**Product**
A powered left hand with a forearm, for people who have lost the hand below the elbow. It is steered by muscle signals from the stump.

**Why**
Wearers want one prosthesis for a whole day: handling small things, carrying shopping, pushing up from a chair.

**What it must do**
- Pinch with the unused fingers out of the way; make key, power and hook grips.
- Hold 1.2 kg at a fingertip.
- Carry a 25 kg bag on the curled fingers.
- Take a 90 kg push on the closed fist.
- Close fully in 1 second, and keep its grip without current.
- Survive a knock on an open finger.
- Let the wearer turn the hand at the wrist and take it off without tools. Turning must never release it.

**Duty and environment**
- 16 hours and 500 grips on one overnight charge; five years of daily use.
- 7.4 V nominal supply.
- Dust, sleeves and splashes; no immersion.

**Size and mass**
- Wrist line (where hand and forearm part) to middle fingertip: at most 200 mm.
- Palm at the knuckles: at most 85 mm wide.
- Wrist: at most 55 mm across, to pass a cuff.
- Complete prosthesis: at most 1 kg.

**Must fit**
- Two standard skin electrodes, 27 × 18 × 10 mm.
- The reference wearer: the stump ends 122 mm from the wrist line; the elbow is 63 mm across at its widest, 220 mm from that line. Every stump differs.

**Business**
- 500 a year, one size and side.
- A premium product: function and repair come before price.
- The maker builds small precision devices. Tools must pay back at this volume, so single-cavity moulds and drill jigs are the limit.

# The design

**What the brief asks of the structure**

- Fingertip: 1.2 kg is 11.8 N, open or shut.
- Hook: 245 N over four fingers is 61 N each. At the far end of the first segment, 30 mm out, that is 1.8 Nm at the knuckle.
- Fist: 880 N is 220 N a finger, pushed straight toward the wrist.

**Five drives, four of them in the palm**

1. **One motor per digit.** A single motor with a balancing linkage is lighter, but can't pinch with two fingers while the others stay away, unless clutches are added. Five motors do that directly.

2. **Finger motors lie in the palm.** Motor, gearhead, bearing and screw are about 64 mm long in line. In the finger they would need a first segment of that length, out of all proportion. In the palm, 10 mm motors fit: the four axes fan from 17.3 mm apart at the knuckles to 11.9 mm at the motors' tails, which leaves 1.9 mm between cases.

3. **A fine screw instead of a brake.** The screw is 4 mm with 0.9 mm lead. Its lead angle is 4.8°, its friction angle 6.6° at a greased friction of 0.1, so it holds a grip without current. A steeper thread would close faster, but would need a brake.

4. **Force at the fingertip.** The motor stalls at 4.6 N mm; through 20:1 at 80% that gives 73.6 N mm on the screw, and about 190 N on the nut after friction. The crank's lever is 5.6 mm open and 6.0 mm shut, so the knuckle gets 1.06 to 1.15 Nm. With the coupled middle joint that is 12.9 N at the tip open and 11.9 N fully shut. The return spring takes about 0.5 N of the latter. This is a stall force; the screw then holds it.

**Fingers that give way before they break**

5. **A slot for knocks from behind.** The drive link rides on the nut's pin by an 11.5 mm slot. The nut's whole stroke is 11.3 mm, so a knock can fold an open finger fully while its screw stands still. A torsion spring in the middle joint opens it again: seven turns of 0.6 mm stainless wire, about 980 MPa at full wind-up. A stiffer spring would hold the finger more firmly, but steal grip force.

6. **A fuse for forced opening.** A 3 mm PEEK pin joins link and crank. In double shear it goes at 750 N (2 × 7.07 mm² × 53 MPa), below the thrust bearing's 830 N. That is about 50 to 70 N at one fingertip.

7. **A metal stop for the fist.** At 90° a hardened 3 mm pin lands in a hollow of the knuckle block, so the push bypasses the screw. Each knuckle turns in two flanged plain bushes: the push puts at most 110 N on each, or 220 N where a flat seat meets only two of the arched knuckles, against 600 N. Ball bearings of that size carry only about 75 N.

8. **Materials of the finger.** The first segment is cast 316 stainless with 1.5 mm cheeks, because it takes bag and fist. The end segment is glass-filled nylon with a silicone pad.

**A thumb set by hand, bent by motor**

9. The thumb swings 68° by hand between two detents, for pinch and key grips. A sixth motor would add weight for a change that the other hand makes easily. Bending is driven: 190 N on a 10 mm lever gives 1.9 Nm.

**A wrist that turns but doesn't let go**

10. A plain bayonet would open when the wearer turns the hand. Here five 4 mm balls run in a groove, so the hand turns freely, with 24 clicks a turn. A locking ring backs the balls. Its collar must slide 1.9 mm against 20 to 28 N (4 N/mm on 5.0 to 6.9 mm), and only then turn 25°. The bag loads each ball with 49 N along the arm.

**122 mm between wrist and stump**

11. The wrist connector takes 26 mm, slack for leads 30 mm, the battery 57 mm, and the closed end of the socket with its clearance 9 mm. A pin lock at the stump's end has no room, so the arm hangs by two soft ears over the elbow. A shoulder harness would hold more, but is a burden all day.

12. The battery has two cells, 1,150 mAh. Sixteen hours at rest take an estimated 90 mAh and 500 grips 650.

**Leads and seals**

13. Each motor has one flat six-core lead to the board under the back cover. A four-pole coaxial connector passes supply and signals through the turning wrist. Its leads are plugged outside the forearm; the slack is then laid through a hatch. A folded silicone gaiter keeps dirt from the thumb's root.

**Making, at 500 a year**

- Milled 6061 aluminium: chassis, knuckle blocks, cranks, thumb mount, body and tip. Chassis and thumb body are hard anodised where bronze nuts slide.
- Turned: wrist plug, rings, lead screws, retainers and pins.
- Investment cast: 2,000 first segments. Their forks carry 0.5 mm of stock a side, and are milled to width, which leaves 0.2 mm of side play at the knuckle.
- Laser cut from 2 mm stainless, eyes reamed in jigs: the links.
- Moulded: forearm shell and hatch in ASA, covers in PC-ABS, collar and fingertips in nylon, the brim in TPU, and the rubber pieces. Shell, covers and collar carry draft.
- Printed: the inner socket, since each is different; also the band and hatch rim, which are painted.
- Bought: gearmotors, thumb drive, thrust bearings, bushes, plungers, wave spring, electrodes, battery and connectors.

**Assembly**

1. Slide screws, bearings and retainers into the chassis, then the motors; clamp them from below.
2. Fit thumb mount and palm cover.
3. Build each finger on its knuckle block. Grease screw and bore, run the nut on, and bolt the block to the chassis.
4. Fit board, thumb and wrist; plug in their leads.
5. Pull on the gaiter, and screw down the back cover.
6. Bond wrist ring, battery, panel and trim into the forearm shell.
7. Screw in the socket, plug the wrist connector, push it home and close the hatch.
8. Plug the hand into the forearm.

For service the hand comes off at the collar. Screws and bores are greased yearly. A battery change means drawing the socket.

**Check against the brief**

- Grips: met without a glove; the digits move separately and the thumb has two positions. Whether its detents hold against the glove's pull is to be tested.
- 1.2 kg at a fingertip: to be tested open, where 12.9 N leaves 1.1 N for friction in the joints; missed by at least 0.4 N at the very end of closing, where the tip has 11.4 N after its spring. Both are stall figures. The finger motors need at least 4% more torque (12.3 / 11.9) plus what the joints' friction and the glove take, which costs current. The board must allow each more than today's 1 A, but all five together no more than the wrist connector's 5 A.
- 25 kg bag: the finger drives bear it if all four share it evenly (61 × 30 / 5.6 = 330 N on a link, whose PEEK pin shears at 750 N). The ears' hold on the elbow isn't worked out: to be tested, and likely to be the limit. For bags heavier than the ears prove to hold, a shoulder harness must be put on that takes the 245 N, or arm and bag can fall.
- 90 kg on the fist: to be tested. Bushes have reserve, and so have the stops: on two knuckles the pins press the blocks with 12 MPa (440 × 3 / 7.5 / 3 / 5), and 6061 yields at about 275; each socket screw presses the 3 mm shell wall with about 24 MPa (220 / 3 / 3).
- Close in 1 s: to be tested, and likely missed. It asks 15,100 rpm of the motor (11.3 / 0.9 × 20 × 60), which at 4.6 N mm per ampere reaches 15,400 unloaded (7.4 / 0.0046 / 2π × 60). The new motors must be faster too, and so must the thumb's, whose nut travels 11.5 mm (2 × 10 × tan 30°). A winding with fewer turns gives both force and speed in the same case; its heat is to be tested.
- Grip without current: to be tested. The screw holds down to a thread friction of about 0.073, and 0.1 is assumed.
- Knock on an open finger: to be tested. Slot and shear pin spare the finger's drive, but a sideways knock has no relief: what cheeks, pins and bushes bear of one must be worked out. The thumb has no fuse, and some 35 N at its tip reaches its bearing's rating. It must not be leant on, and the instructions must say so. It needs a bearing that outlasts the grip of all fingers on it, of which two already press with some 37 N at mid-stroke, where the crank's lever is 8 mm (2 × 12.9 × 8 / 5.6), and a fuse between grip and bearing; the room for both is to be checked.
- Wrist: met; turning alone can't open the collar.
- 16 hours and 500 grips: 740 of 1,150 mAh by estimate with the present motors; to be tested with the new ones, which draw more. A night is enough to charge: 2.3 h at 0.5 A, and a taper.
- Supply: met, 7.4 V from two cells in series.
- Five years: to be tested, above all springs and nuts. The battery won't last them: they take some 1,170 full charges (5 × 365 × 740 / 1,150), and such cells usually stand 300 to 500. Its replacement must be planned.
- Dust, sleeves and splashes: missed for the hand, whose finger joints are open and can catch threads, and for the forearm, whose hatch has no seal. The thumb's root is covered, and the charging panel is sealed. The hatch needs a gasket and the hand a glove, whose stretch takes some motor force. The glove must be moulded to the open hand, or the soft return springs can't open the fingers against it.
- Wrist line to fingertip: met, 179 mm.
- Palm: met, 73 mm. Wrist: met, 49 mm.
- Mass: 0.8 to 0.9 kg by estimate, without harness, glove and new motors; to be weighed with them.
- Electrodes: met, in windows with 0.2 mm a side.
- Reference wearer: missed by 0.5 mm at the stump's end, since the socket's room starts only 122.5 mm from the wrist line; the printed socket must be made that much deeper. At 220 mm the room is 63 mm wide, as asked; to be tried on.
- Every stump differs: met only in part. The socket is printed to each cast, but has to fit one moulded shell, and the brim is moulded for one elbow width; others need further tools, not costed. The brim must be printed to each cast too.
- Price: not costed, nor whether the moulds pay back at 500 a year; both must be before release.
- Repair: to be tried; a sheared PEEK pin means unbolting the finger and pressing out joint pins.

Another weak spot is the soft return spring: a jolt can make a straight, level finger nod. It must be made stiffer, and the new motors must make up the grip force this takes.

To the buyer: the model below still lacks all these changes. It can't be released without them: the harness and the warning not to lean on the thumb keep the wearer from harm, and motors, the thumb's bearing and fuse, gasket, glove, socket and brim are needed to meet your brief.

design.py (build123d, millimetres) builds the pieces and their assembly, and ends with product, the parts list, where each made piece names the folder of its shop programs. Part 1 of 4:

FILE: design.py
"""Myoelectric left hand with five motors, a quick-disconnect wrist and a below-elbow forearm."""

import cmath
import functools
import math

from build123d import *


# The hand's frame: X from the wrist to the fingers, Y toward the little finger, Z out of the back of the hand.
WORN = Pos(0, 0, 111.6) * Rot(0, 90, 0)
X, Y, Z = Vector(1, 0, 0), Vector(0, 1, 0), Vector(0, 0, 1)

# Fingers. Each has its origin on the knuckle's axis; side profiles are (x, z, radius) with the finger stretched.
FINGERS = {"index": (94, -26, 9, -6), "middle": (93.5, -8.7, 9, -2), "ring": (92, 8.6, 8, 2), "little": (89, 25.9, 5.5, 6)}  # x, y, z, fan
FINGER_RANGE, FINGER_POSE = 90, 88
PROXIMAL_LENGTH = 30
LINK_ROOT, LINK_EYE = (-7, -7.5), (-8, 3.5)  # on the knuckle block and on the distal segment: 1.14 to 1
CRANK_RADIUS, CRANK_ANGLE = 8, -39
CRANK_DOWEL, CRANK_NOSE, CRANK_THROAT = (7.2, 2.2), 2.5, (6.55, -1.25, -0.95)  # the pin that drives the finger; the throat takes the spring's leg
PIN_D, LINK_PIN_D, SMALL_PIN_D = 3, 2.5, 2
PRESS, DOWEL_PRESS, RUN, MOULDED_RUN = 0.03, 0.015, 0.03, 0.2  # a reamed hole under its pin, and under an m6 dowel; the play in a reamed hole, and in a moulded one
LEAD_IN = 0.3
SHEAR_PIN = (3, 4)  # PEEK: it shears at 750 N, which is 48 to 70 N on the fingertip, and spares the thrust bearing (830 N) and the link (860 N)
KNUCKLE_HALF, FORK_HALF = 5.8, 3.3
KNUCKLE_BACK, KNUCKLE_FRONT, KNUCKLE_TOP, HOOD_EDGE = -13, 2.5, 13, 4
HOOD_CROWN = (-7.5, 5, 8)
HOOD_TAIL = (-20, 4, 0)
FORK_BACK, FORK_ROOF, LINK_WAY_ROOF = -9.3, 10, -2
KNUCKLE_SCREW, KNUCKLE_DOWEL = (0, 7.1), (-3.6, 2.8)  # y, z
KNUCKLE_BUSH, BUSH_FLANGE, BUSH_RECESS = (4.5, 2.7), (7.5, 0.5), (7.8, 0.4)  # d and length of each; a bush bears 600 N
FIST_SEAT, FIST_LOBE = 1.7, (1, 225)  # the crank's pin lands in this hollow when the fist is shut; radius and direction of the lobe under it
FINGER_HALF, CHEEK = 7.5, 1.5
CHEEK_PADS, CHEEK_STOCK, CHEEK_CUT = [(-8, 4.5), (PROXIMAL_LENGTH - 4.5, PROXIMAL_LENGTH + 8)], 0.5, 5.8  # both forks are cast with stock and milled to width up to this height: 0.2 of play on the bushes' flanges
PROXIMAL_SIDE = [(0, 0, 4.3), (15, -14.2, -16), (PROXIMAL_LENGTH, 0, 4.2), (28.5, 10.3, -6), (16, 14.5, 0), (KNUCKLE_FRONT, 14.5, 0), (KNUCKLE_FRONT, 10, 0), (2.5, 6.5, -2.2)]
PROXIMAL_WINDOW = (13.6, 6.5, 3.6, 4.8)  # x, half length, depth, sill
ARCH_CENTRE, ARCH_RADIUS, ARCH_EDGE = (3, -57), 70.2, 5
DISTAL_SWEEP = 13
CRANK_HALF, CRANK_HUB, CRANK_BACK, CRANK_EYE = 3.1, 3, 9, 2.8
CRANK_SAW = (7, -13.3, 12.5)  # centre and radius of the slit for the drive link
DRIVE_Y, DRIVE_Z, NUT_DROP = 1, -1.5, 5.5  # the screw's axis, and the link's pin below it
CLEVIS_HALF, CLEVIS_GAP = 2.1, 1.1
LINK_THICK, LINK_Y = 2, -2.2
DRIVE_LINK_LENGTH, DRIVE_LINK_SLOT, DRIVE_LINK_EYES, DRIVE_LINK_NOSE = 21.6, 11.5, (2.1, 2.9), 0.6
DISTAL_HALF, DISTAL_EDGE, DISTAL_WEB, PAD_SEAT = 5.8, 1.8, 0.8, 3
DISTAL_SIDE = [(0, 0, 4), (10.5, -4, -7), (35, PAD_SEAT + 2.4, 2.4), (22, -0.5, 12), (2, 5.5, 6), (*LINK_EYE, 3.8)]
DISTAL_PLAN = [(-15, -7, 0), (12, 17, 23.4), (32.6, 0, 5), (12, -17, 23.4), (-15, 7, 0)]
DISTAL_RECESS = [(14, 7.2, 1.7), (31.5, 6.2, 1), (22, 7.1, 1.8)]
DISTAL_FORK = [(-16, -8, 0), (11.5, -8, 0), (10, 9, 2), (-1.5, 9, 0), (-2.5, 15, 0), (-16, 15, 0)]
DISTAL_GAP = (-FORK_HALF, 4)
PAD_SIDE, PAD_EDGE = [(17.5, 2.4, 2.3), (28, 8, 8.2), (33.7, 3.4, 2.6), (33.7, 9, 2.6), (17.5, 9, 2.3)], 2.1
PAD_HALF, PAD_STUDS, PAD_STUD, PAD_BARB = 4.8, (21.5, 28.5), (3, 2), (4.4, 1.3)  # studs and their barbs: d, length
PAD_POCKET, PAD_SINK = (18.5, 31.8, -3.2, 3.2, 2), 0.7  # the pad's plinth lies in it
RING_HEAD, ROOT_HEAD = (4.6, 0.6), (4, 0.5)
SPRING_WIRE, SPRING_RADIUS, SPRING_PITCH, SPRING_TURNS, SPRING_Y = 0.6, 5, 0.62, 7, -0.78  # the coil as it sits in the fist, wound up; it is wider when free
SPRING_PRELOAD = 200  # degrees with the finger shut; half of them are left when it is open, and hold it up against its weight
SPRING_KNEE, SPRING_LEGS = (210, 8, 2), (14.3, 8.5)  # the long leg dips under the eye pin: direction, length and bend radius; the legs' free lengths
SPRING_ARBOR = [(4, 4.95), (2.05, 7.1)]  # radius and end of the seat of the coil, and of the neck that the coupling link passes

# Finger drives, along x of the finger
NUT_D, NUT_ENDS, NUT_SLOT_FLOOR, NUT_FOOT = 7.5, (-4.7, 4), -2.9, -7.7
NUT_POCKET = (7.8, 2.2)  # in the knuckle block: the nut finds its datum on the floor, 0.5 past the open finger
SCREW_D, SCREW_LEAD, SCREW_TIP, SCREW_RELIEF = 4, 0.9, -13.5, (2.8, 1.5)
THRUST_BEARING, THRUST_X = (5, 10, 4), -32  # F5-10M
SCREW_COLLAR, SCREW_HUB, SCREW_SOCKET, SHAFT = (7.8, 1), (5.5, 3.2), (2.05, 3), (2, 2.8)  # d, length; the socket and the gearhead's shaft are hexagons
MOTOR_D, MOTOR_LENGTH, GEARHEAD_LENGTH, GEARHEAD_X = 10, 24, 13, -40.5
RETAINER_GAP, SCREW_FLOAT, MOTOR_CLAMP_X = 0.4, 0.2, -47.5  # the retainer stands so far off the bearing's turning washer, and so far off the screw's collar
CONE_SCREW, CONE_TIP, CONE_SCREW_X = (3, 4), (0.35, 4.2), -38.5  # d, length; the tip's radius, and its distance from the drive's axis
STALL_TORQUE, GEAR_RATIO, GEAR_YIELD, RATED_SHARE, FRICTION, CLOSING_TIME = 4.6, 20, 0.8, 0.35, 0.1, 1  # N mm; of stall, without overheating; with PTFE grease; seconds at 7.4 V

# Chassis
LANE_BACK, LANE_FRONT, LANE_SIDES = -54, -14.5, (-8, 8.8)
LANE_TOP, LANE_BOTTOM, LANE_WALL, CHASSIS_FLOOR = 4.7, -9.5, 6.3, -1.5
LUG_BACK, LUG_HALF, LUG_TOP, GUIDE_HALF, GUIDE_ROOF = -17.5, 3.2, 9.8, 2.2, DRIVE_Z - 2
WRIST_FACE = 3
RAIL_Y, RAIL_HALF, RAIL_Z, RAIL_END, RAIL_HEAD = 11, 2.6, (12.2, 15.6), 46, (12, 17.4)
WRIST_SCREWS = [(-RAIL_Y, 14.7), (RAIL_Y, 14.7), (-4, -17.9), (4, -17.9)]
WRIST_DOWELS, DOWEL_LUG, FRAME_DOWEL = [(-6.6, 15), (6.6, 15)], (9, 4.4, 12.7), (6, 3.5)  # the lug's end, inner face and underside; a dowel's length, and its depth in the chassis
BOARD_SCREWS, BOARD_Z, BOARD_THICK, BOARD_BOSS = [(34, -RAIL_Y), (34, RAIL_Y), (61.5, 0.8)], 16, 1, 5
BOARD_PLAN = [(24, -17.5, 1), (33, -20, 4), (65.5, -20, 2), (65.5, 20, 2), (33, 20, 4), (24, 17.5, 1)]
BOARD_SOCKETS = {"middle": (24, -12.5, 180), "wrist": (24, 0, 180), "ring": (24, 12.5, 180), "index": (39, -20, -90), "thumb": (49, -20, -90), "reed": (57.5, -20, -90), "little": (39, 20, 90)}  # mouth and way
COVER_SCREWS, COVER_SCREW_SEAT, COVER_SCREW_WAY, COVER_BOSS, GAITER_HOLE = [(69, -15), (69, 16.5)], 2, 4.8, 3.7, 4.2
MOUNT_SCREWS, MOUNT_DOWELS, MOUNT_FOOT = [(48, 0.9), (54.5, 0.9)], [(43, 0.9), (59, 0.9)], -6
PALM_SCREWS = [(14, 0.5), (68, 0.9)]

# Thumb. It swings about an axis along X, and bends about ROOT on its bracket; the body's x runs along the thumb.
SWING_AXIS, SWING_POSE, SWING_RANGE = (-17, -9), -3, 68
THUMB_ROOT, THUMB_POSE, THUMB_RANGE = (39, -15.5), 15, (-38, 22)
THUMB_MID = THUMB_POSE - sum(THUMB_RANGE) / 2
TIP_JOINT, TIP_POSE, TIP_LEVER, TIP_LINK_RADIUS = (56, -14), 6, (0.2, 7.8), 5.2
THUMB_AXIS = -15.5
MOUNT_BEAM = [(WRIST_FACE, -20.6, 0), (17.5, -20.6, 0), (45, -11, 0), (45, MOUNT_FOOT, 0), (62, MOUNT_FOOT, 0), (62, CHASSIS_FLOOR, 0), (38, CHASSIS_FLOOR, 0), (12, -14, 3), (WRIST_FACE, -14, 0)]
MOUNT_BEAM_Y, MOUNT_HEEL = (-3.5, 4.5), (11, 6.8)
MOUNT_WALL, MOUNT_WALL_Y = [(21, -18.5, 2), (45, -18.5, 2), (45, -4.5, 0), (33, -4.5, 0), (33, -9.5, 2.1), (27, -9.5, 2.1), (27, -4.5, 0), (21, -4.5, 0)], -11.5
MOUNT_LUGS, MOUNT_LUG_Z, MOUNT_LUG_Y = [(21, 27), (41, 45)], (-13.5, -4.5), -21.5
SWING_SHAFT_D, HUB_RADIUS, HUB_X = 4, 5, (27.1, 40.9)
TAB, TAB_END, TAB_MAGNET = (9.3, 1, 5.2), 31.6, (6.5, 3.1)  # reach, underside and top, with the thumb at the side
WEB_HALF, BLADE_HALF, ROOT_BOSS, BLADE_WIDTH, BLADE_REACH = 3.7, 1, 2.6, 3.8, 12.2  # the blade's fork is hardened, like the nut's pin that slides in it
DETENT_X, DETENT_GROOVE, THUMB_PLUNGER = 37.5, 2.8, (6, 14, 3.5)  # plunger: thread, length, ball; it holds 0.3 Nm before friction
DETENT_RADIUS, DETENT_SPAN, DETENT_ROOM = 7.2, (-15, 89), (31.4, -9.5)  # the grooved sector on the hub; start and floor of its room in the mount
OPPOSED_STOP, LATERAL_STOP = (34, -16.5), (29.4, -9.3)
REED = (24.5, -8, 2, 10)  # x, y, d, length
THUMB_HALF, THUMB_EDGE, THUMB_WALL, THUMB_ENDS, EAR_GAP, TIP_GAP = 6.5, 5, 6.2, (-10.8, 49), 3.8, 5.1
# The drive's case is 41 long: the nose with the bearing, then the fingers' gearhead and motor. The nut finds its datum on the nose, one degree past the open thumb
THUMB_SHOULDER = 14
THUMB_DRIVE = (-7.5, 10, THUMB_SHOULDER, THUMB_SHOULDER + GEARHEAD_LENGTH + MOTOR_LENGTH)  # screw's tip, nose, shoulder and back
THUMB_NOSE, SPANNER_SLOT = (9, 0.75), (2, 1.5, 3)  # width, depth and inner radius of the two slots by which the drive is tightened
THUMB_STOP = (9.6, 12, 2.3)  # where the stop pin meets the bracket's blade, its length, and the radius of its ears
THUMB_LINK_Y, THUMB_LINK_EYE, THUMB_LINK_HALF = 2.1, 2.4, 1.4
TIP_HUB, TIP_TANG, TIP_BARB, CAP_STRETCH = 3.4, (13, 2.5, 3), 3.6, 0.2  # the tang's end, half width and half height
SLEEVE_ENDS, SLEEVE_Z, SLEEVE_HALF, SLEEVE_N = (40, 51), (-23.6, -1.8), 8.8, 2.8
SLEEVE_BEAD = (2, 1)  # length and height of the square bead that the gaiter's cuff hooks over
SLEEVE_BORE = [(-1.5, -16.7, 5.1), (1.5, -16.7, 5.1), (2.3, -10, 4.3), (2, -6.5, 3.1), (-2, -6.5, 3.1), (-2.3, -10, 4.3)]
CAP_ROWS = [(-2, -8.7, 8.7, -8.6, 12.3, 2.8, 1), (3, -8.7, 8.7, -8.4, 11.4, 2.6, 1), (8, -8.5, 8.5, -7.9, 10, 2.4, 1), (13, -8, 8, -7.1, 8.4, 2.3, 0.5), (22, -6.8, 6.8, -6.1, 6.7, 2.2, 0)]
CAP_DOME, CAP_SKIRT, CAP_GROOVES = 6, (4.6, 1.3), (6, 2.4, 5, 0.9, 0.5)  # first, pitch, count, width, depth

# Covers: rows of x, y0, y1, z0, z1, fullness; they part at z = 0
PALM_ROWS = [(-3.2, -22.4, 22.4, -22.4, 22.4, 2), (-1.7, -22.5, 22.5, -22.5, 22.5, 2), (3, -24.5, 24, -24.2, 23.6, 2), (14, -28.5, 27.5, -24.4, 23.8, 2.25), (28, -33, 31.5, -23, 24.8, 2.7),
             (45, -35.5, 34.5, -18.5, 25.5, 3.2), (62, -36.5, 36, -14.5, 25.5, 3.5), (74, -36.5, 36, -13, 25.3, 3.6), (82.5, -36.5, 36, -12.8, 25, 3.6)]
PALM_EDGE, PALM_SKEW = 5, (40, 72, -0.095)  # the front edge's radius; the front slants back toward the little finger
COVER_WALL, SKIN, PALM_WALL, PALM_START, DRAFT = 1.5, 1, 1.3, 8, 1
NOTCH_GAP, NOTCH_FLOOR = 0.3, -11.8
CREST = (44.5, 2.5, 24.5, 10.5, 26.6)  # the raised field on the back: centre, half length, half width, top
RIDGE = [(-36, 3, -0.5), (-19, 5.5, 1)]  # behind each knuckle: x, radius and rise of its tail and of its nose
SWITCH, SWITCH_TAIL, TAIL_SLOT = (51, 25, 17, 0.5), 43, (3.6, 6)  # x, length, width, recess; the slot passes the tail's plug of 2.8 x 4
SEAM = (73, 0.8, 0.3)  # round the knuckle end of the covers: x, width, depth
BOSS_D, PILOT, PLASTIC_SCREW = 4.8, 1.6, (2, 6, 0.9)  # the screw that forms its thread in a boss: d, length, pitch
COVER_LUG, LUG_SCREW = (5, 2.4, 18.4), 8  # a screw through the wrist plug holds the back cover's wrist end by this lug: length, half width, height of the screw; the screw's length
KNUCKLE_PAD, PAD_LOBE = [(80.8, -30.7, 3.5), (80.8, -29.9, 11.3)], (4.6, 6.5)  # two low lobes beside the index knuckle: centres; half length and radius
PALM_RIBS = (46, 5, 5, (4, 27), 1.8, 0.6)  # first, pitch, count, y, width, height
THUMB_OPENING = [(16.5, -40, 0), (56, -40, 0), (56, -2.5, 6), (16.5, -2.5, 5)]
# The gaiter's folds: outer point (x, z), inner point (x, z), middle y, half width
FOLDS = [((15, -11), (52, -6), -14, 11), ((11, -22.5), (52.5, -15), -15, 16), ((15.5, -28.5), (49.5, -19.5), -16.7, 12.3), ((17, -35), (52.5, -23), -15.5, 15.5), ((21.5, -38.5), (51, -27), -17.8, 11),
         ((24, -45), (54.5, -27.7), -16.4, 14.2), ((31.5, -46.7), (55.5, -30.8), -18.5, 9.7), ((35, -53.3), (60, -30.3), -17.1, 13.2), ((44.5, -53), (61.5, -32.8), -19, 9.6)]
# They run on along the thumb: x on its back and on its pad's side; how far they stand off the sleeve's section on the back, the pad's side, the outside and the palm's side.
# They are deepest toward the palm, and are not yet flat when the thumb is at the side and wide open
THUMB_FOLDS = [(22, 29, 2.5, 3.3, 2, 5), (28.5, 33, 0, 0, 0, 0), (34.5, 37, 2, 3.3, 1.7, 4.7)]
CUFF_LENGTH, CUFF_WALL, CUFF_STRETCH, FOLD_WALL, LIP_SQUEEZE = 5, 1.7, 0.5, 1.3, 0.25
LIP_BEAD, LIP_BEAD_X = 1.5, (10, 60)  # width and height of the bead that keys the lip behind the back cover's rim, and its ends

# Wrist, along X
COLLAR_X, COLLAR_ROOT, COLLAR_RIB, COLLAR_RIBS, COLLAR_STEP = (-17.5, -10, -3.5), 23.7, (24.5, 3.7), 28, 0.3
COLLAR_BORES = [(-11.6, 22.15), (-5.4, 20.9), (COLLAR_X[2], 22.75)]
PLUG_FLANGE, PLUG_DISC, PLUG_RADIUS, PLUG_BORE, PLUG_END = (-1, 20.6), (-17.9, -11.8, 22), 16, 13, -31
LOCK_RING, LOCK_TURN, LOCK_PIN_X, LOCK_FLUTE = (-30.5, -6, 10.5), 25, -9, (2.5, 1.2, -23)
LOCK_LIFT, LOCK_SPRING = 1.9, (21, 25)  # the collar turns only after it is slid so far toward the hand, against this spring
LOCK_PIN, LOCK_PIN_RIBS = (14, 9.6), (9, 17, 26)  # length and inner end; the ribs that the pins pass, uneven so that the ring goes in one way only
BALLS, FIRST_BALL, BALL_D, BALL_X, BALL_MOUTH = 5, 10, 4, -26, (3.7, 15.7)  # the mouth keeps the ball in: d, radius at which it starts
CLICKS, CLICK_RADIUS, CLICK_HOLE, CLICK_TURNS = 24, 19, (2.4, 1.2), (0, 30, 150, 180, 210, 330)  # six plungers hold 1 Nm
PLUNGER, PLUNGER_COLLAR, PLUNGER_OVER = (4, 5, 3), (4.6, 0.9), 0.05  # d, length, ball; its body is made over size
COUPLING_FLANGE, COUPLING_SLEEVE, RACE = (-21, -18, 23.4), (-31.5, 18.5), (3.6, 17.1)
COUPLING_PRESS, COUPLING_PINS, COUPLING_PIN_X = 0.08, 3, -29.6
LAMINATION_RING, LAMINATION_WEB, BOND_LINE = (-36, 21), -33, 0.1  # 45 mm wrist size
COAX_THREAD, COAX_STEPS = (12, 1), [(-22, 4), (-17, 3), (-12, 2)]
COAX_BODY, COAX_FLANGE, COAX_SCREWS = 9, (15, 1.6), (-12, 12)  # the forearm's half goes in from the wrist, its leads plugged: radius; radius and thickness; y of its screws
COAX_BACK, COAX_SOCKETS, COAX_SOCKET = -44, [(0, 4), (-4, -2.5), (4, -2.5)], (5.5, 3, 4)  # keyed, for the supply and the two electrodes: y, z; width, height, depth

# Forearm: its z points to the charging panel
FOREARM = Rot(103, 0, 0)
SHELL_LINE = [(-21, 24.1), (-40, 25.4), (-62, 26.6), (-85, 27.7), (-104, 29.2), (-120, 31), (-138, 33.1), (-162, 35.8), (-190, 37.8), (-215, 38.5), (-236, 38.9)]
SHELL_WALL = 3
SHELL_BRIM = [(-240, -45), (-236, -10), (-214, 45)]
BAND_EDGES, BAND_FLOOR, BAND_THICK = [(-106.5, 1.8), (-126, 1.66)], 1.7, 0.8  # x at z = 0 and slope
PANEL_X, PANEL_SLOPE, PANEL_RADIUS, PANEL_SIZE, PANEL_WALL = -115, 6.4, 30, (38, 19, 6), 1.5
PANEL_BUTTON, PANEL_CONTACT, PANEL_LIGHT = (11.5, 8.6, 7.5), (-1, 7), (-10.5, 2.5, 9)
PANEL_BOARD, PANEL_SCREWS, PANEL_BOSS = (33, 14, -8), [(5, 4.5), (-5.5, -4.5)], 4.4
HAND_CORE, HAND_PITCH = 1.1, 1.5  # the hand's lead: four cores of AWG 24 in a Molex Pico-Lock 1.5 plug
BUTTON_TOP, BUTTON_SKIN, BUTTON_FLANGE, PUSH_SWITCH, BUTTON_GAP = -0.4, 0.7, (1.2, -2.6), 2.5, 0.2  # the flange's width and underside; the switch's height, and the gap over it
CONTACT_SEAL, CONTACT_NECK, PANEL_FIT = (5.5, 1, -1.4), (4.7, -2.6), 0.05  # the O-ring's bore, cord and level: it is squeezed by a fifth; radius and end of the neck round it
HATCH_TURN, HATCH_X, HATCH_SIZE, HATCH_RIM, HATCH_FLOOR, HATCH_RISE, HATCH_SCREW = -145, -75, (58, 29), 2.4, 1.2, (1.1, 1.3), 21.5
HATCH_GAP, HATCH_WINDOW, HATCH_RIB = 0.25, (35, 20), [(-36, 20, 3.3), (-101, 23.2, 2.5)]  # the leads' slack is laid through the window; x, radius, half width
BATTERY, BATTERY_X, BATTERY_RAIL, SHELL_DRAFT = (57, 33, 20), -103, (11.5, -130, 3.3), 0.6  # the rails lie on the side away from the hatch: edge, end and root
# The socket is shaped to each wearer: rows of x, half width and half height. It is oval, so that it can't turn on the stump, and ends short of the elbow's condyles
SOCKET_END = -234
SOCKET_LINE = [(-138, 5, 5), (-139.5, 10, 9), (-143, 14.5, 13), (-152, 21, 18.5), (-170, 25, 22), (-186, 28, 25), (-195, 31, 29.5), (-203, 33, 33), (SOCKET_END, 32.7, 32.7)]
SOCKET_ROOM = [(-140.5, 3, 3), (-142, 8.5, 7.5), (-146, 14, 12), (-153, 18.5, 16), (-170, 22.3, 19), (-188, 25, 21.5), (-206, 29, 25), (-222, 31, 27.5), (SOCKET_END - 1, 31.5, 29)]
# A soft brim of TPU, 50 Shore D and 100 MPa, lies over the socket's mouth and is pinned by its inserts. Each ear spreads over the condyles (63 across, at x = -238) with 43 N;
# they close to 52 above them, and the arm hangs on that undercut
BRIM_LINE = [(-200, 35.1, 35.1), (-238, 34.6, 34.5), (-248, 33, 33.2), (-259, 30.8, 32), (-270, 30.6, 31.7)]
BRIM_ROOM = [(SOCKET_END + 1, 31.6, 29.1), (-238, 31.5, 29), (-248, 29.5, 28.8), (-259, 26, 28.6), (-271, 31, 29.5)]
BRIM_BORE = (33.1, 32.75)  # its radius at the skirt's edge, and at the socket's end
SOCKET_BRIM = [(-240, -45), (-244, -28), (-259, -15), (-267, -2), (-259, 10), (-240, 19), (-224, 32), (-218, 45)]
SOCKET_SCREWS, SOCKET_INSERT = [(-208, a) for a in (40, 140, -140, -40)], (4, 6)
ELECTRODE, ELECTRODE_SEAT = (27, 18, 10), (-177, 21.6, 6)  # x, radius, lean


# ---------------------------------------------------------------- sketches and features

def polar(radius, degrees):
    return cmath.rect(radius, math.radians(degrees))


def xy(point):
    return point.real, point.imag


def belt(circles):
    """The face inside a belt laid anticlockwise round circles (x, y, r); r < 0 is hollow, r = 0 a corner."""
    centres, runs, edges = [complex(x, y) for x, y, _ in circles], [], []
    for k, (a, b) in enumerate(zip(centres, centres[1:] + centres[:1])):
        lean = math.acos((circles[k][2] - circles[(k + 1) % len(circles)][2]) / abs(b - a))
        runs.append(cmath.exp(1j * (cmath.phase(b - a) - lean)))
    for k, (c, (_, _, r)) in enumerate(zip(centres, circles)):
        n, way = (k + 1) % len(circles), math.copysign(1, r)
        turn = (way * cmath.phase(runs[k] / runs[k - 1])) % math.tau
        if r and turn > 1e-6:
            edges.append(Edge.make_three_point_arc(*(xy(c + r * runs[k - 1] * cmath.exp(1j * way * turn * t)) for t in (0, 0.5, 1))))
        edges.append(Edge.make_line(xy(c + r * runs[k]), xy(centres[n] + circles[n][2] * runs[k])))
    return Face(Wire(edges))


def outline(corners):
    """The face of an anticlockwise polygon (x, y, corner radius)."""
    points, circles = [complex(*c[:2]) for c in corners], []
    for k, p in enumerate(points):
        a, b = p - points[k - 1], points[(k + 1) % len(points)] - p
        turn = cmath.phase(b / a)
        r = math.copysign(corners[k][2] if len(corners[k]) > 2 else 0, turn)
        circles.append((*xy(p + a / abs(a) * (1j * r - r * math.tan(turn / 2))), r))
    return belt(circles)


def box(x0, x1, y0, y1, radius=0):
    return outline([(x0, y0, radius), (x1, y0, radius), (x1, y1, radius), (x0, y1, radius)])


def disc(x, y, radius):
    return Face(Wire.make_circle(radius, Plane((x, y, 0))))


def oval(x, y, a, b):
    return Face(Wire(Edge.make_ellipse(a, b, Plane((x, y, 0)))))


def hexagon(across_flats):
    return outline([xy(polar(across_flats / math.sqrt(3), 60 * k)) for k in range(6)])


def across(sketch, y0, y1, mode=Mode.ADD, taper=0):
    """Extrudes a side profile (x, z) from y0 to y1."""
    return prism(Plane.XZ.offset(-y0) * sketch, Y * (y1 - y0), mode, taper)


def upward(sketch, z0, z1, mode=Mode.ADD, taper=0):
    """Extrudes a plan (x, y) from z0 to z1."""
    return prism(Plane.XY.offset(z0) * sketch, Z * (z1 - z0), mode, taper)


def lengthwise(sketch, x0, x1, mode=Mode.ADD, taper=0):
    """Extrudes a section (y, z) from x0 to x1."""
    return prism(Plane.YZ.offset(x0) * sketch, X * (x1 - x0), mode, taper)


def prism(face, way, mode, taper):
    face = face if face.normal_at().dot(way) > 0 else -face
    return extrude(face, amount=way.length, taper=taper, mode=mode)


def turned(profile, mode=Mode.ADD):
    """Revolves a profile (x, radius) about X."""
    return revolve(Face(Wire.make_polygon(profile)), Axis.X, mode=mode)


def hole(at, along, d, depth, **more):
    """A drilled hole; more: tap, tap_depth, pitch, ream, ream_depth, countersink, flat."""
    return dict(at=tuple(Vector(at)), along=tuple(Vector(along)), d=d, depth=depth, **more)


def tapped(at, along, size, length):
    pitch = {1.6: 0.35, 2: 0.4, 2.5: 0.45, 3: 0.5, 6: 1}[size]
    return hole(at, along, round(size - pitch, 2), round(length + 2 * pitch, 2), tap=size, tap_depth=length)


def reamed(at, along, d, length):
    return hole(at, along, round(d - 0.2, 1), length + 0.6, ream=d, ream_depth=length)


def led(h, lead=LEAD_IN):
    """A hole with a lead-in at its mouth."""
    return dict(h, countersink=round(h.get("tap", h.get("ream", h["d"])) + 2 * lead, 1))


def mouth(at, along, d, lead=LEAD_IN):
    """The lead-in alone, on a hole that is made from its other end or on another machine."""
    return led(hole(at, along, round(d - 0.1, 1), lead + 0.1), lead + 0.05)


def drill(holes):
    for h in holes:
        r, sized = h["d"] / 2, h.get("tap", h.get("ream", 0)) / 2
        length = h.get("tap_depth", h.get("ream_depth", h["depth"]))
        steps = [(-0.5, sized), (length, sized), (length, r)] if sized else [(-0.5, r)]
        if "countersink" in h:
            steps = [(-0.5, h["countersink"] / 2), (0, h["countersink"] / 2), (h["countersink"] / 2 - steps[0][1], steps[0][1]), *steps[1:]]
        steps += [(h["depth"], r), (h["depth"] + (0 if h.get("flat") else 0.6 * r), 0)]
        place = aimed(h["at"], h["along"])
        revolve(place * Face(Wire.make_polygon([(-0.5, 0), *dict.fromkeys(steps)])), Axis(h["at"], h["along"]), mode=Mode.SUBTRACT)


def aimed(at, along):
    """A place whose X runs along a direction."""
    return facing(at, along) * Rot(0, -90, 0)


def facing(at, along):
    """A place whose Z runs along a direction."""
    return Location(Plane(Vector(at), z_dir=Vector(along)))


def point(frame, *p):
    return (frame * Pos(*p)).position


def way(frame, v):
    return point(frame, v) - frame.position


def moved(frame, holes):
    return [dict(h, at=tuple(point(frame, h["at"])), along=tuple(way(frame, h["along"]))) for h in holes]


def threads(holes):
    return [{"male": False, "d": h["tap"], "pitch": h.get("pitch", round(h["tap"] - h["d"], 2)), "from": h["at"], "to": tuple(Vector(h["at"]) + Vector(h["along"]) * h["tap_depth"])} for h in holes if "tap" in h]


# ---------------------------------------------------------------- sculpted bodies

def arch(half, high, power, lean=0.0):
    """Thirteen evenly spaced points over half a superellipse, whose sides lean in for draft, and its length."""
    fine = []
    for k in range(401):
        t = k * math.pi / 400
        rise = abs(math.sin(t)) ** (2 / power) if 0 < k < 400 else 0
        fine.append(complex((half - lean * rise) * math.copysign(abs(math.cos(t)) ** (2 / power), math.cos(t)), high * rise))
    run = [0]
    for a, b in zip(fine, fine[1:]):
        run.append(run[-1] + abs(b - a))
    points = [fine[0]]
    for k in range(1, 12):
        i = max(j for j, s in enumerate(run) if s <= run[-1] * k / 12)
        points.append(fine[i] + (fine[i + 1] - fine[i]) * (run[-1] * k / 12 - run[i]) / (run[i + 1] - run[i]))
    return [*points, fine[-1]], run[-1]


def section(origin, side, up, half, highs, power, draft=0.0):
    """A closed section about origin: half wide along side, and one arch for each of highs along up; one arch is closed by its chord."""
    edges = []
    for high in highs:
        lean = math.tan(math.radians(draft)) * abs(high)
        points, run = arch(half, high, power, lean)
        ends = [(side * -lean + up * (turn * high)).normalized() * (run / 12) for turn in (1, -1)]
        edges.append(Edge.make_spline([origin + side * p.real + up * p.imag for p in points], ends, parameters=list(range(13)), scale=False))
    if len(edges) == 1:
        return Wire([*edges, Edge.make_line(origin - side * half, origin + side * half)])
    return Wire([edge.trim(t, t + 0.5) for edge, starts in zip(edges, ((0, 0.5), (0.5, 0))) for t in starts])


def even(rows, count, steps=None):
    """Rows at even steps, on curves that pass through the given ones and never overshoot them."""
    steps = steps or [math.hypot(b[0] - a[0], max(abs(v - u) for u, v in zip(a[1:5], b[1:5]))) for a, b in zip(rows, rows[1:])]
    rates = [[(v - u) / h for u, v in zip(a, b)] for a, b, h in zip(rows, rows[1:], steps)]
    slopes = [rates[0], *([2 * p * q / (p + q) if p * q > 0 else 0 for p, q in zip(a, b)] for a, b in zip(rates, rates[1:])), rates[-1]]
    out = []
    for i in range(count):
        s, k = i * sum(steps) / (count - 1), 0
        while k < len(steps) - 1 and s > steps[k]:
            s, k = s - steps[k], k + 1
        t, h = s / steps[k], steps[k]
        out.append([(1 + 2 * t) * (1 - t) ** 2 * a + t * (1 - t) ** 2 * h * p + t * t * (3 - 2 * t) * b + t * t * (t - 1) * h * q for a, b, p, q in zip(rows[k], rows[k + 1], slopes[k], slopes[k + 1])])
    return out


@functools.cache
def palm_body(side, wall=0.0):
    """The back (side 1) or the palm (side -1) of the hand, less a wall; a room runs past the wrist and the parting."""
    rows = []
    for k, r in enumerate(PALM_ROWS):
        a, b = PALM_ROWS[max(k - 1, 0)], PALM_ROWS[min(k + 1, len(PALM_ROWS) - 1)]
        rows.append([r[0], *(r[i] + wall * math.hypot(1, (b[i] - a[i]) / (b[0] - a[0])) * (1 if i % 2 else -1) for i in range(1, 5)), r[5]])
    past = 0.4 * wall
    rows[0][0] -= past
    front, edge = rows.pop(), PALM_EDGE - wall
    for turn in (0, 20, 40, 60, 80):
        inset = edge * (1 - math.cos(math.radians(turn)))
        ahead = edge * (math.sin(math.radians(turn)) / math.sin(math.radians(80)) - 1)
        rows.append([front[0] - wall + ahead, *(front[i] + inset * (1 if i % 2 else -1) for i in range(1, 5)), front[5]])
    wires = []
    for x, y0, y1, z0, z1, power in even(rows, 36):
        t = min(max((x - PALM_SKEW[0]) / (PALM_SKEW[1] - PALM_SKEW[0]), 0), 1)
        skew, middle = PALM_SKEW[2] * t * t * (3 - 2 * t), (y0 + y1) / 2
        high = (z1 if side > 0 else z0) + side * past
        wires.append(section(Vector(x + skew * middle, middle, -side * past), Y + X * skew, Z - X * (side * 0.02 * t), (y1 - y0) / 2, [high], power, 1.5))
    return Solid.make_loft(wires)


@functools.cache
def boot_body(wall=0.0):
    """The folds of the gaiter from inside the palm to its cuff on the thumb, less a wall; a room ends in the sleeve's bead."""
    rows = [[*outer, *inner, y, half, 2.5, 0] for outer, inner, y, half in FOLDS]
    rows[0][1], rows[0][3] = rows[0][1] + wall / 2, rows[0][3] + wall / 2
    cuff = [(x, x, *[CUFF_WALL] * 4) for x in (SLEEVE_ENDS[0] - 0.5, SLEEVE_ENDS[0] + (SLEEVE_BEAD[0] - 0.5 if wall else CUFF_LENGTH))]
    for x0, x1, back, pad, outside, inside in THUMB_FOLDS + cuff:
        a, b = point(THUMB, x0, (inside - outside) / 2, SLEEVE_Z[0] - back), point(THUMB, x1, (inside - outside) / 2, SLEEVE_Z[1] + pad)
        rows.append([a.X, a.Z, b.X, b.Z, (a.Y + b.Y) / 2, SLEEVE_HALF + (inside + outside) / 2, SLEEVE_N, SWING_POSE])
    wires = []
    for x0, z0, x1, z1, y, half, power, roll in even(rows, 4 * len(rows) - 3, [1] * (len(rows) - 1)):
        up, side = way(Rot(roll, 0, 0), Y), way(Rot(roll, 0, 0), Vector(x1 - x0, 0, z1 - z0))
        wires.append(section(Vector((x0 + x1) / 2, y, (z0 + z1) / 2), side.normalized(), up, side.length / 2 - wall, [half - wall, wall - half], power))
    return Solid.make_loft(wires)


@functools.cache
def cap_body(wall=0.0):
    """The thumb's rubber tip, less a wall."""
    rows = [[r[0], *(r[i] + wall * (1 if i % 2 else -1) for i in range(1, 5)), *r[5:]] for r in CAP_ROWS]
    rows[0][0] -= wall
    x, y0, y1, z0, z1, power, mid = rows.pop()
    for f in (1, 0.97, 0.9, 0.8, 0.65, 0.5, 0.35, 0.2):
        rows.append([x - CAP_DOME + (CAP_DOME - wall) * math.sqrt(1 - f * f), y0 * f, y1 * f, mid + (z0 - mid) * f, mid + (z1 - mid) * f, power, mid])
    return Solid.make_loft([section(Vector(x, 0, mid), Y, Z, y1, [z1 - mid, z0 - mid], power) for x, _, y1, z0, z1, power, mid in even(rows, 20)])


@functools.cache
def forearm_body(inset=0.0):
    """The forearm, less an inset; a body that is inset or grown runs past both ends."""
    line = [(x + abs(inset) * ((k == 0) - (k == len(SHELL_LINE) - 1)), r - inset) for k, (x, r) in enumerate(SHELL_LINE)]
    edges = [Edge.make_spline([Vector(p) for p in line]), *Wire.make_polygon([line[-1], (line[-1][0], 0), (line[0][0], 0), line[0]], close=False).edges()]
    return Solid.revolve(Face(Wire(edges)), 360, Axis.X)


def socket_body(rows):
    return Solid.make_loft([section(Vector(x, 0, 0), Y, Z, half, [high, -high], 2) for x, half, high in even(rows, 40)])


def back_height(x, y):
    """How high the back of the hand lies over a point."""
    a, b = next((a, b) for a, b in zip(PALM_ROWS, PALM_ROWS[1:]) if x <= b[0])
    _, y0, y1, _, high, power = (u + (v - u) * (x - a[0]) / (b[0] - a[0]) for u, v in zip(a, b))
    return high * (1 - abs((2 * y - y0 - y1) / (y1 - y0)) ** power) ** (1 / power)


def shell_radius(x):
    return next(r0 + (r1 - r0) * (x - x0) / (x1 - x0) for (x0, r0), (x1, r1) in zip(SHELL_LINE, SHELL_LINE[1:]) if x >= x1)


# ---------------------------------------------------------------- linkages

LINK_LENGTH = abs(PROXIMAL_LENGTH + complex(*LINK_EYE) - complex(*LINK_ROOT))
CRANK_PIN = xy(polar(CRANK_RADIUS, CRANK_ANGLE))


def meet(a, ra, b, rb, side):
    """Where a circle about a meets one about b."""
    return a + cmath.rect(ra, cmath.phase(b - a) + side * math.acos((abs(b - a) ** 2 + ra * ra - rb * rb) / (2 * abs(b - a) * ra)))


def laid(a, b, y=0):
    """The place of a bar from a to b in the side view."""
    return Pos(a.real, y, a.imag) * Rot(0, -math.degrees(cmath.phase(b - a)), 0)


def middle_bend(knuckle):
    """How far the middle joint bends at a knuckle angle, and where the link's eye lies."""
    joint = polar(PROXIMAL_LENGTH, -knuckle)
    eye = meet(joint, abs(complex(*LINK_EYE)), complex(*LINK_ROOT), LINK_LENGTH, -1)
    return (math.degrees(cmath.phase(complex(*LINK_EYE) / (eye - joint))) - knuckle + 90) % 360 - 90, eye


def nut_place(knuckle):
    """The crank's pin and the nut's pin at a knuckle angle."""
    pin = polar(CRANK_RADIUS, CRANK_ANGLE - knuckle)
    return pin, complex(pin.real - math.sqrt(DRIVE_LINK_LENGTH ** 2 - (pin.imag - DRIVE_Z + NUT_DROP) ** 2), DRIVE_Z - NUT_DROP)


def thumb_nut(flexion):
    """Where the thumb's nut has its pin, along the thumb."""
    return (THUMB_AXIS + NUT_DROP) * math.tan(math.radians(THUMB_MID - THUMB_POSE + flexion))


KNUCKLES = [Pos(x, y, z) * Rot(0, 0, fan) for x, y, z, fan in FINGERS.values()]
MIDDLE_POSE, EYE_POSE = middle_bend(FINGER_POSE)
PROXIMAL = Rot(0, FINGER_POSE, 0)
DISTAL = PROXIMAL * Pos(PROXIMAL_LENGTH, 0, 0) * Rot(0, MIDDLE_POSE, 0)
SHEAR_POSE, NUT_POSE = nut_place(FINGER_POSE)
DRIVE = Pos(0, DRIVE_Y, DRIVE_Z)
SWING = Pos(0, *SWING_AXIS) * Rot(SWING_POSE, 0, 0)
THUMB = SWING * Pos(THUMB_ROOT[0], 0, THUMB_ROOT[1]) * Rot(0, THUMB_POSE, 0)
TIP = THUMB * Pos(TIP_JOINT[0], 0, TIP_JOINT[1]) * Rot(0, -TIP_POSE, 0)
BLADE = polar(1, -90 - THUMB_MID)
THUMB_LINK_ENDS = (TIP_LINK_RADIUS * BLADE * polar(1, THUMB_POSE), complex(*TIP_JOINT) + complex(*TIP_LEVER) * polar(1, TIP_POSE))
THUMB_LINK_LENGTH = abs(THUMB_LINK_ENDS[1] - THUMB_LINK_ENDS[0])
PANEL = Pos(PANEL_X, 0, shell_radius(PANEL_X) - 0.3) * Rot(0, PANEL_SLOPE, 0)
PANEL_DRAW = way(PANEL.inverse(), Z)
HATCH = Rot(HATCH_TURN, 0, 0)
ELECTRODES = [Rot(turn, 0, 0) * Pos(ELECTRODE_SEAT[0], 0, ELECTRODE_SEAT[1]) * Rot(0, ELECTRODE_SEAT[2], 0) for turn in (90, -90)]


# ---------------------------------------------------------------- fingers

BUSH_SEAT = KNUCKLE_HALF - BUSH_RECESS[1]
KNUCKLE_SIDE_HOLES = [
    hole((0, -KNUCKLE_HALF, 0), Y, *BUSH_RECESS, flat=True),
    led(reamed((0, -BUSH_SEAT, 0), Y, KNUCKLE_BUSH[0], 2 * KNUCKLE_HALF + 0.2)),
    led(reamed((LINK_ROOT[0], -KNUCKLE_HALF, LINK_ROOT[1]), Y, LINK_PIN_D + RUN, KNUCKLE_HALF - FORK_HALF + 0.5)),
]
KNUCKLE_FAR_HOLES = [hole((0, KNUCKLE_HALF, 0), -Y, *BUSH_RECESS, flat=True), mouth((0, BUSH_SEAT, 0), -Y, KNUCKLE_BUSH[0])]
KNUCKLE_SEAT_HOLES = [
    hole((KNUCKLE_BACK, DRIVE_Y, DRIVE_Z), X, *NUT_POCKET, flat=True),
    tapped((KNUCKLE_BACK, *KNUCKLE_SCREW), X, 2.5, FORK_BACK - KNUCKLE_BACK + 1),
    led(hole((KNUCKLE_BACK, *KNUCKLE_DOWEL), X, 2.05, 2.6, flat=True)),
]
KNUCKLE_HOLES = KNUCKLE_SIDE_HOLES + KNUCKLE_FAR_HOLES + KNUCKLE_SEAT_HOLES
FIST_PIN = complex(*CRANK_DOWEL) * polar(1, -FINGER_RANGE)
FIST_HOLLOW = FIST_PIN * (1 + 1j * (FIST_SEAT - PIN_D / 2) / abs(FIST_PIN))
KNUCKLE_SIDE = [(-9.2, -7.5, 3.8), (*LINK_ROOT, 3.8), (*xy(FIST_HOLLOW + polar(FIST_SEAT + FIST_LOBE[0] + 0.05, FIST_LOBE[1])), FIST_LOBE[0]), (*xy(FIST_HOLLOW), -FIST_SEAT), (0, 0, 4.8),
                (KNUCKLE_FRONT + 2.2, 5.4, -2.2), (KNUCKLE_FRONT, KNUCKLE_TOP, 0), (KNUCKLE_BACK, KNUCKLE_TOP, 0)]
HOOD = [(HOOD_TAIL[0], -20, 0), (12, -20, 0), (12, KNUCKLE_TOP, 0), HOOD_CROWN, HOOD_TAIL]

def make_knuckle_block():
    with BuildPart() as part:
        across(belt(HOOD), -KNUCKLE_HALF, KNUCKLE_HALF)
        fillet([e for e in part.edges() if abs(e.center().Y) > KNUCKLE_HALF - 0.01 and e.center().Z > HOOD_TAIL[1]], HOOD_EDGE)
        across(belt([(x, z + (z == KNUCKLE_TOP), r) for x, z, r in KNUCKLE_SIDE]), -9, 9, Mode.INTERSECT)
        lengthwise(box(-FORK_HALF, FORK_HALF, -20, FORK_ROOF, 1.5), FORK_BACK, 9, Mode.SUBTRACT)
        lengthwise(box(-FORK_HALF, FORK_HALF, -20, LINK_WAY_ROOF, 1.5), KNUCKLE_BACK, FORK_BACK, Mode.SUBTRACT)
        drill(KNUCKLE_HOLES)
    return part.part


PROXIMAL_HOLES = [led(reamed((x, -FINGER_HALF, z), Y, PIN_D - PRESS, 2 * FINGER_HALF + 0.5)) for x, z in [(0, 0), (PROXIMAL_LENGTH, 0), CRANK_DOWEL]]


def arched(wall):
    """The proximal segment's rounded back, less a wall."""
    crown = box(wall - FINGER_HALF, FINGER_HALF - wall, ARCH_RADIUS - 30 - wall, ARCH_RADIUS - wall, ARCH_EDGE - wall)
    start = Pos(ARCH_CENTRE[0], 0, ARCH_CENTRE[1]) * Rot(0, -15 - wall, 0) * (Plane.YZ * crown)
    return Solid.revolve(start, 55 + 2 * wall, Axis(Vector(ARCH_CENTRE[0], 0, ARCH_CENTRE[1]), Y))


def proximal_hollow():
    """The room between the cheeks, as cast."""
    inner = FINGER_HALF - CHEEK
    with BuildPart(mode=Mode.PRIVATE) as room:
        add(arched(CHEEK))
        across(disc(PROXIMAL_LENGTH, 0, DISTAL_SWEEP), -inner, inner)
        for pad in CHEEK_PADS:
            for side in (1, -1):
                across(box(*pad, -30, 30), side * (inner - CHEEK_STOCK), side * FINGER_HALF, Mode.SUBTRACT)
    return room.part


def make_proximal_segment(machined=True):
    with BuildPart() as part:
        across(belt(PROXIMAL_SIDE), -9, 9)
        add(arched(0), mode=Mode.INTERSECT)
        add(proximal_hollow(), mode=Mode.SUBTRACT)
        for pad in CHEEK_PADS * machined:
            across(box(*pad, -9, CHEEK_CUT), CHEEK - FINGER_HALF, FINGER_HALF - CHEEK, Mode.SUBTRACT)
        x, half, depth, sill = PROXIMAL_WINDOW
        for side in (1, -1):
            upward(oval(x, side * (FINGER_HALF + 0.1), half, depth), sill, 20, Mode.SUBTRACT)
        drill(PROXIMAL_HOLES * machined)
    return part.part


CRANK_HOLES = [led(reamed((x, -CRANK_HALF, z), Y, PIN_D + RUN, 2 * CRANK_HALF + 0.5)) for x, z in [(0, 0), CRANK_DOWEL]]
CRANK_HOLES += [reamed((CRANK_PIN[0], DRIVE_Y - CLEVIS_HALF, CRANK_PIN[1]), Y, SHEAR_PIN[0] - PRESS, 2 * CLEVIS_HALF + 0.5)]


def make_crank():
    with BuildPart() as part:
        across(belt([(0, 0, CRANK_HUB), CRANK_THROAT, (*CRANK_DOWEL, CRANK_NOSE), (0, 0, CRANK_BACK), (*xy(polar(CRANK_BACK - 0.9, 162)), 1)]), -CRANK_HALF, CRANK_HALF)
        across(belt([(0, 0, CRANK_HUB), (*CRANK_PIN, CRANK_EYE), CRANK_THROAT, (*CRANK_DOWEL, CRANK_NOSE - 1)]), DRIVE_Y - CLEVIS_HALF, CRANK_HALF)
        across(disc(*CRANK_SAW), DRIVE_Y - CLEVIS_GAP, DRIVE_Y + CLEVIS_GAP, Mode.SUBTRACT)
        drill(CRANK_HOLES)
    return part.part


def distal_fork():
    """The room between the distal segment's lugs, with draft toward the palm."""
    lean = math.tan(math.radians(0.6))
    with BuildPart(mode=Mode.PRIVATE) as room:
        lengthwise(outline([(DISTAL_GAP[0] - 12 * lean, -9), (DISTAL_GAP[1] + 12 * lean, -9), (DISTAL_GAP[1] - 13 * lean, 16), (DISTAL_GAP[0] + 13 * lean, 16)]), -20, 20)
        across(outline(DISTAL_FORK), -9, 9, Mode.INTERSECT)
    return room.part


PAD_CATCH = PAD_SEAT + PAD_STUD[1]  # the ledge behind which the pad's barbs spread


def make_distal_segment():
    with BuildPart() as part:
        for side in (1, -1):
            across(belt(DISTAL_SIDE), 0, side * DISTAL_HALF, taper=0.7)
        fillet([e for e in part.edges() if abs(e.center().Y) > DISTAL_HALF - 0.01], DISTAL_EDGE)
        upward(belt(DISTAL_PLAN), -9, 15, Mode.INTERSECT)
        for side in (1, -1):
            across(belt([(x, z, r + 0.1) for x, z, r in DISTAL_RECESS]), side * 7, side * DISTAL_WEB, Mode.SUBTRACT, taper=1.5)
        add(distal_fork(), mode=Mode.SUBTRACT)
        across(disc(0, 0, (PIN_D + MOULDED_RUN) / 2), -9, 9, Mode.SUBTRACT)
        across(disc(*LINK_EYE, (LINK_PIN_D + MOULDED_RUN) / 2), -9, 9, Mode.SUBTRACT)
        across(disc(*LINK_EYE, (RING_HEAD[0] + MOULDED_RUN) / 2), -9, RING_HEAD[1] - DISTAL_HALF + 0.05, Mode.SUBTRACT)
        upward(box(*PAD_POCKET), 0, PAD_SEAT + PAD_SINK, Mode.SUBTRACT)
        for x in PAD_STUDS:
            upward(disc(x, 0, PAD_STUD[0] / 2), 0, PAD_CATCH + 0.5, Mode.SUBTRACT)
            across(box(x - PAD_BARB[0] / 2 - 0.5, x + PAD_BARB[0] / 2 + 0.5, PAD_CATCH, PAD_CATCH + PAD_BARB[1] + 0.3, 0.4), -9, 9, Mode.SUBTRACT)
    return part.part


def make_tip_pad():
    neck, barb, top = PAD_STUD[0] / 2, PAD_BARB[0] / 2, PAD_CATCH + PAD_BARB[1]
    with BuildPart() as stud:
        upright([(0, PAD_SEAT), (neck, PAD_SEAT), (neck, PAD_CATCH), (barb, PAD_CATCH), (barb, PAD_CATCH + 0.4), (barb / 2, top), (0, top)])
    with BuildPart() as part:
        across(belt(PAD_SIDE), -PAD_HALF, PAD_HALF)
        fillet([e for e in part.edges() if abs(e.center().Y) > PAD_HALF - 0.01], PAD_EDGE)
        upward(belt([(x, y, r - 0.5) if r else (x, y, r) for x, y, r in DISTAL_PLAN]), -9, PAD_SEAT, Mode.INTERSECT)
        upward(box(*PAD_POCKET), PAD_SEAT, PAD_SEAT + PAD_SINK)
        add([Pos(x, 0, 0) * stud.part for x in PAD_STUDS])
    return part.part


COUPLING_LINK_HOLES = [reamed((x, 0, LINK_THICK), -Z, LINK_PIN_D - PRESS, LINK_THICK + 0.5) for x in (0, LINK_LENGTH)]
FLAT = Rot(90, 0, 0) * Pos(0, 0, -LINK_THICK / 2)  # stands a flat link in the side view


def make_coupling_link():
    with BuildPart() as part:
        upward(belt([(0, 0, 2.6), (9, 27.5, 30), (23.8, -7.7, -6), (LINK_LENGTH, 0, 4.1), (23.5, 7.6, -6), (9, 12.8, -12)]), 0, LINK_THICK)
        drill(COUPLING_LINK_HOLES)
    return part.part


DRIVE_LINK_HOLES = [reamed((DRIVE_LINK_LENGTH, 0, LINK_THICK), -Z, SHEAR_PIN[0] + RUN, LINK_THICK + 0.5)]


def link_slot():
    return belt([(x, 0, (SMALL_PIN_D + MOULDED_RUN) / 2) for x in (0, DRIVE_LINK_SLOT)])


def make_drive_link():
    """A knock folds the finger while the nut stands still: the slot slides back over the nut's pin."""
    (shank, eye), flare = DRIVE_LINK_EYES, 20
    waist = DRIVE_LINK_SLOT + NUT_ENDS[1]
    with BuildPart() as part:
        upward(belt([(-DRIVE_LINK_NOSE, 0, shank), (waist, -shank - flare, -flare), (DRIVE_LINK_LENGTH, 0, eye), (waist, shank + flare, -flare)]), 0, LINK_THICK)
        upward(link_slot(), 0, LINK_THICK, Mode.SUBTRACT)
        drill(DRIVE_LINK_HOLES)
    return part.part


def spring_path():
    """In the proximal segment's side view: the directions of the long leg beyond its knee and of the short leg, and the coil's angle."""
    wire, eye, (dip, reach, _) = SPRING_WIRE / 2, complex(*LINK_EYE) * polar(1, -MIDDLE_POSE), SPRING_KNEE
    nose = complex(*CRANK_DOWEL) - PROXIMAL_LENGTH - polar(SPRING_RADIUS, dip - 90) - polar(reach, dip)
    long_way = math.degrees(cmath.phase(nose) + math.asin((CRANK_NOSE + wire) / abs(nose)))
    short_way = math.degrees(cmath.phase(eye) - math.asin((SPRING_RADIUS + LINK_PIN_D / 2 + wire) / abs(eye)))
    return long_way, short_way, (dip - 90 - short_way - 90) % 360 + 360 * SPRING_TURNS


def spring_legs():
    """The corners of each leg, from the coil to the tip."""
    (long_way, short_way, wound), (dip, reach, _) = spring_path(), SPRING_KNEE
    first, last = polar(SPRING_RADIUS, dip - 90), polar(SPRING_RADIUS, short_way + 90)
    knee = first + polar(reach, dip)
    legs = [((first, knee, knee + polar(SPRING_LEGS[0], long_way)), SPRING_Y), ((last, last + polar(SPRING_LEGS[1], short_way)), SPRING_Y + SPRING_PITCH * wound / 360)]
    return [[Vector(p.real, y, p.imag) for p in corners] for corners, y in legs]


def make_return_spring():
    (long_leg, short_leg), wire = spring_legs(), SPRING_WIRE / 2
    with BuildLine() as bent:
        FilletPolyline(long_leg, radius=SPRING_KNEE[2])
    with BuildPart() as part:
        across(disc(0, 0, SPRING_RADIUS + wire + 0.02), long_leg[0].Y - wire - 0.02, short_leg[0].Y + wire + 0.02)
        across(disc(0, 0, SPRING_RADIUS - wire - 0.02), -9, 9, Mode.SUBTRACT)
        for (root, ahead, *_), path in ((long_leg, bent.wire()), (short_leg, Edge.make_line(*short_leg))):
            sweep(facing(root, ahead - root) * disc(0, 0, wire), path)
    return part.part


ARBOR_BORE = PIN_D + 0.1
ARBOR = [(0, ARBOR_BORE / 2), (0, SPRING_ARBOR[0][0]), SPRING_ARBOR[0][::-1], (SPRING_ARBOR[0][1], SPRING_ARBOR[1][0]), SPRING_ARBOR[1][::-1], (SPRING_ARBOR[1][1], ARBOR_BORE / 2)]


def make_spring_arbor():
    """It fills the distal segment's fork, and keeps the coil on the middle joint's axis."""
    with BuildPart() as part:
        turned(ARBOR)
    return part.part


def pin_profile(d, length, edge=0.2):
    return [(0, 0), (0, d / 2 - edge), (edge, d / 2), (length - edge, d / 2), (length, d / 2 - edge), (length, 0)]


def headed_profile(head, d, length, edge=0.2):
    return [(-head[1], 0), (-head[1], head[0] / 2 - edge), (edge - head[1], head[0] / 2), (0, head[0] / 2), (0, d / 2), (length - edge, d / 2), (length, d / 2 - edge), (length, 0)]


PINS = {
    "Joint pin": pin_profile(PIN_D, 2 * FINGER_HALF, 0.3),
    "Thumb pin": pin_profile(PIN_D, 2 * THUMB_HALF, 0.3),
    "Nut pin": pin_profile(SMALL_PIN_D, 2 * CLEVIS_HALF),
    "Root pin": headed_profile(ROOT_HEAD, LINK_PIN_D, KNUCKLE_HALF + LINK_Y + LINK_THICK / 2),
    "Eye pin": headed_profile(RING_HEAD, LINK_PIN_D, 2 * DISTAL_HALF - RING_HEAD[1] - 0.2),
}
EYE_PIN_HOLES = [hole((-RING_HEAD[1], 0, 0), X, 1.5, 1.2)]


def make_pin(name, holes=()):
    with BuildPart() as part:
        turned(PINS[name])
        drill(holes)
    return part.part


def make_joint_pin():
    return make_pin("Joint pin")


def make_thumb_pin():
    return make_pin("Thumb pin")


def make_nut_pin():
    return make_pin("Nut pin")


def make_root_pin():
    return make_pin("Root pin")


def make_eye_pin():
    return make_pin("Eye pin", EYE_PIN_HOLES)


# ---------------------------------------------------------------- drives and chassis

NUT_HOLES = [
    led(hole((NUT_ENDS[1], 0, 0), -X, SCREW_D - SCREW_LEAD, NUT_ENDS[1] - NUT_ENDS[0] + 4, tap=SCREW_D, pitch=SCREW_LEAD, tap_depth=NUT_ENDS[1] - NUT_ENDS[0] + 2), 0.2),
    led(hole((NUT_ENDS[0], 0, 0), X, SCREW_D - SCREW_LEAD, 1), SCREW_LEAD / 2 + 0.2),
    reamed((0, -CLEVIS_HALF, -NUT_DROP), Y, SMALL_PIN_D - PRESS, 2 * CLEVIS_HALF + 0.5),
]


def make_nut():
    """Of bearing bronze, CuSn8: it runs on the stainless screw and in a hard anodised bore, both with PTFE grease."""
    with BuildPart() as part:
        lengthwise(disc(0, 0, (NUT_D - 0.06) / 2), *NUT_ENDS)
        lengthwise(box(-CLEVIS_HALF, CLEVIS_HALF, NUT_FOOT, 0), *NUT_ENDS)
        lengthwise(box(-CLEVIS_GAP, CLEVIS_GAP, -12, NUT_SLOT_FLOOR), *NUT_ENDS, Mode.SUBTRACT)
        drill(NUT_HOLES)
    return part.part


COLLAR_FACE = THRUST_X - THRUST_BEARING[2]
COLLAR_BACK = COLLAR_FACE - SCREW_COLLAR[1]
SCREW_BACK = COLLAR_BACK - SCREW_HUB[1]
HUB_R, RETAINER_R, RETAINER_FRONT = SCREW_HUB[0] / 2 - 0.04, MOTOR_D / 2, COLLAR_FACE - RETAINER_GAP
LEAD_SCREW = [(SCREW_BACK, 0), (SCREW_BACK, HUB_R - LEAD_IN), (SCREW_BACK + LEAD_IN, HUB_R), (COLLAR_BACK, HUB_R), (COLLAR_BACK, SCREW_COLLAR[0] / 2), (COLLAR_FACE, SCREW_COLLAR[0] / 2), (COLLAR_FACE, THRUST_BEARING[0] / 2),
              (THRUST_X, THRUST_BEARING[0] / 2), (THRUST_X, SCREW_RELIEF[0] / 2), (THRUST_X + SCREW_RELIEF[1], SCREW_RELIEF[0] / 2), (THRUST_X + SCREW_RELIEF[1], SCREW_D / 2), (SCREW_TIP - 0.6, SCREW_D / 2),
              (SCREW_TIP, SCREW_D / 2 - 0.6), (SCREW_TIP, 0)]
LEAD_SCREW_HOLES = [hole((SCREW_BACK, 0, 0), X, SCREW_SOCKET[0] + 0.05, SCREW_SOCKET[1] + 0.6)]
RETAINER_GROOVE = [(CONE_SCREW_X + side * (CONE_TIP[0] + r - CONE_TIP[1]), r) for side in (-1, 1) for r in (CONE_TIP[1] - 0.15, RETAINER_R)[::side]]
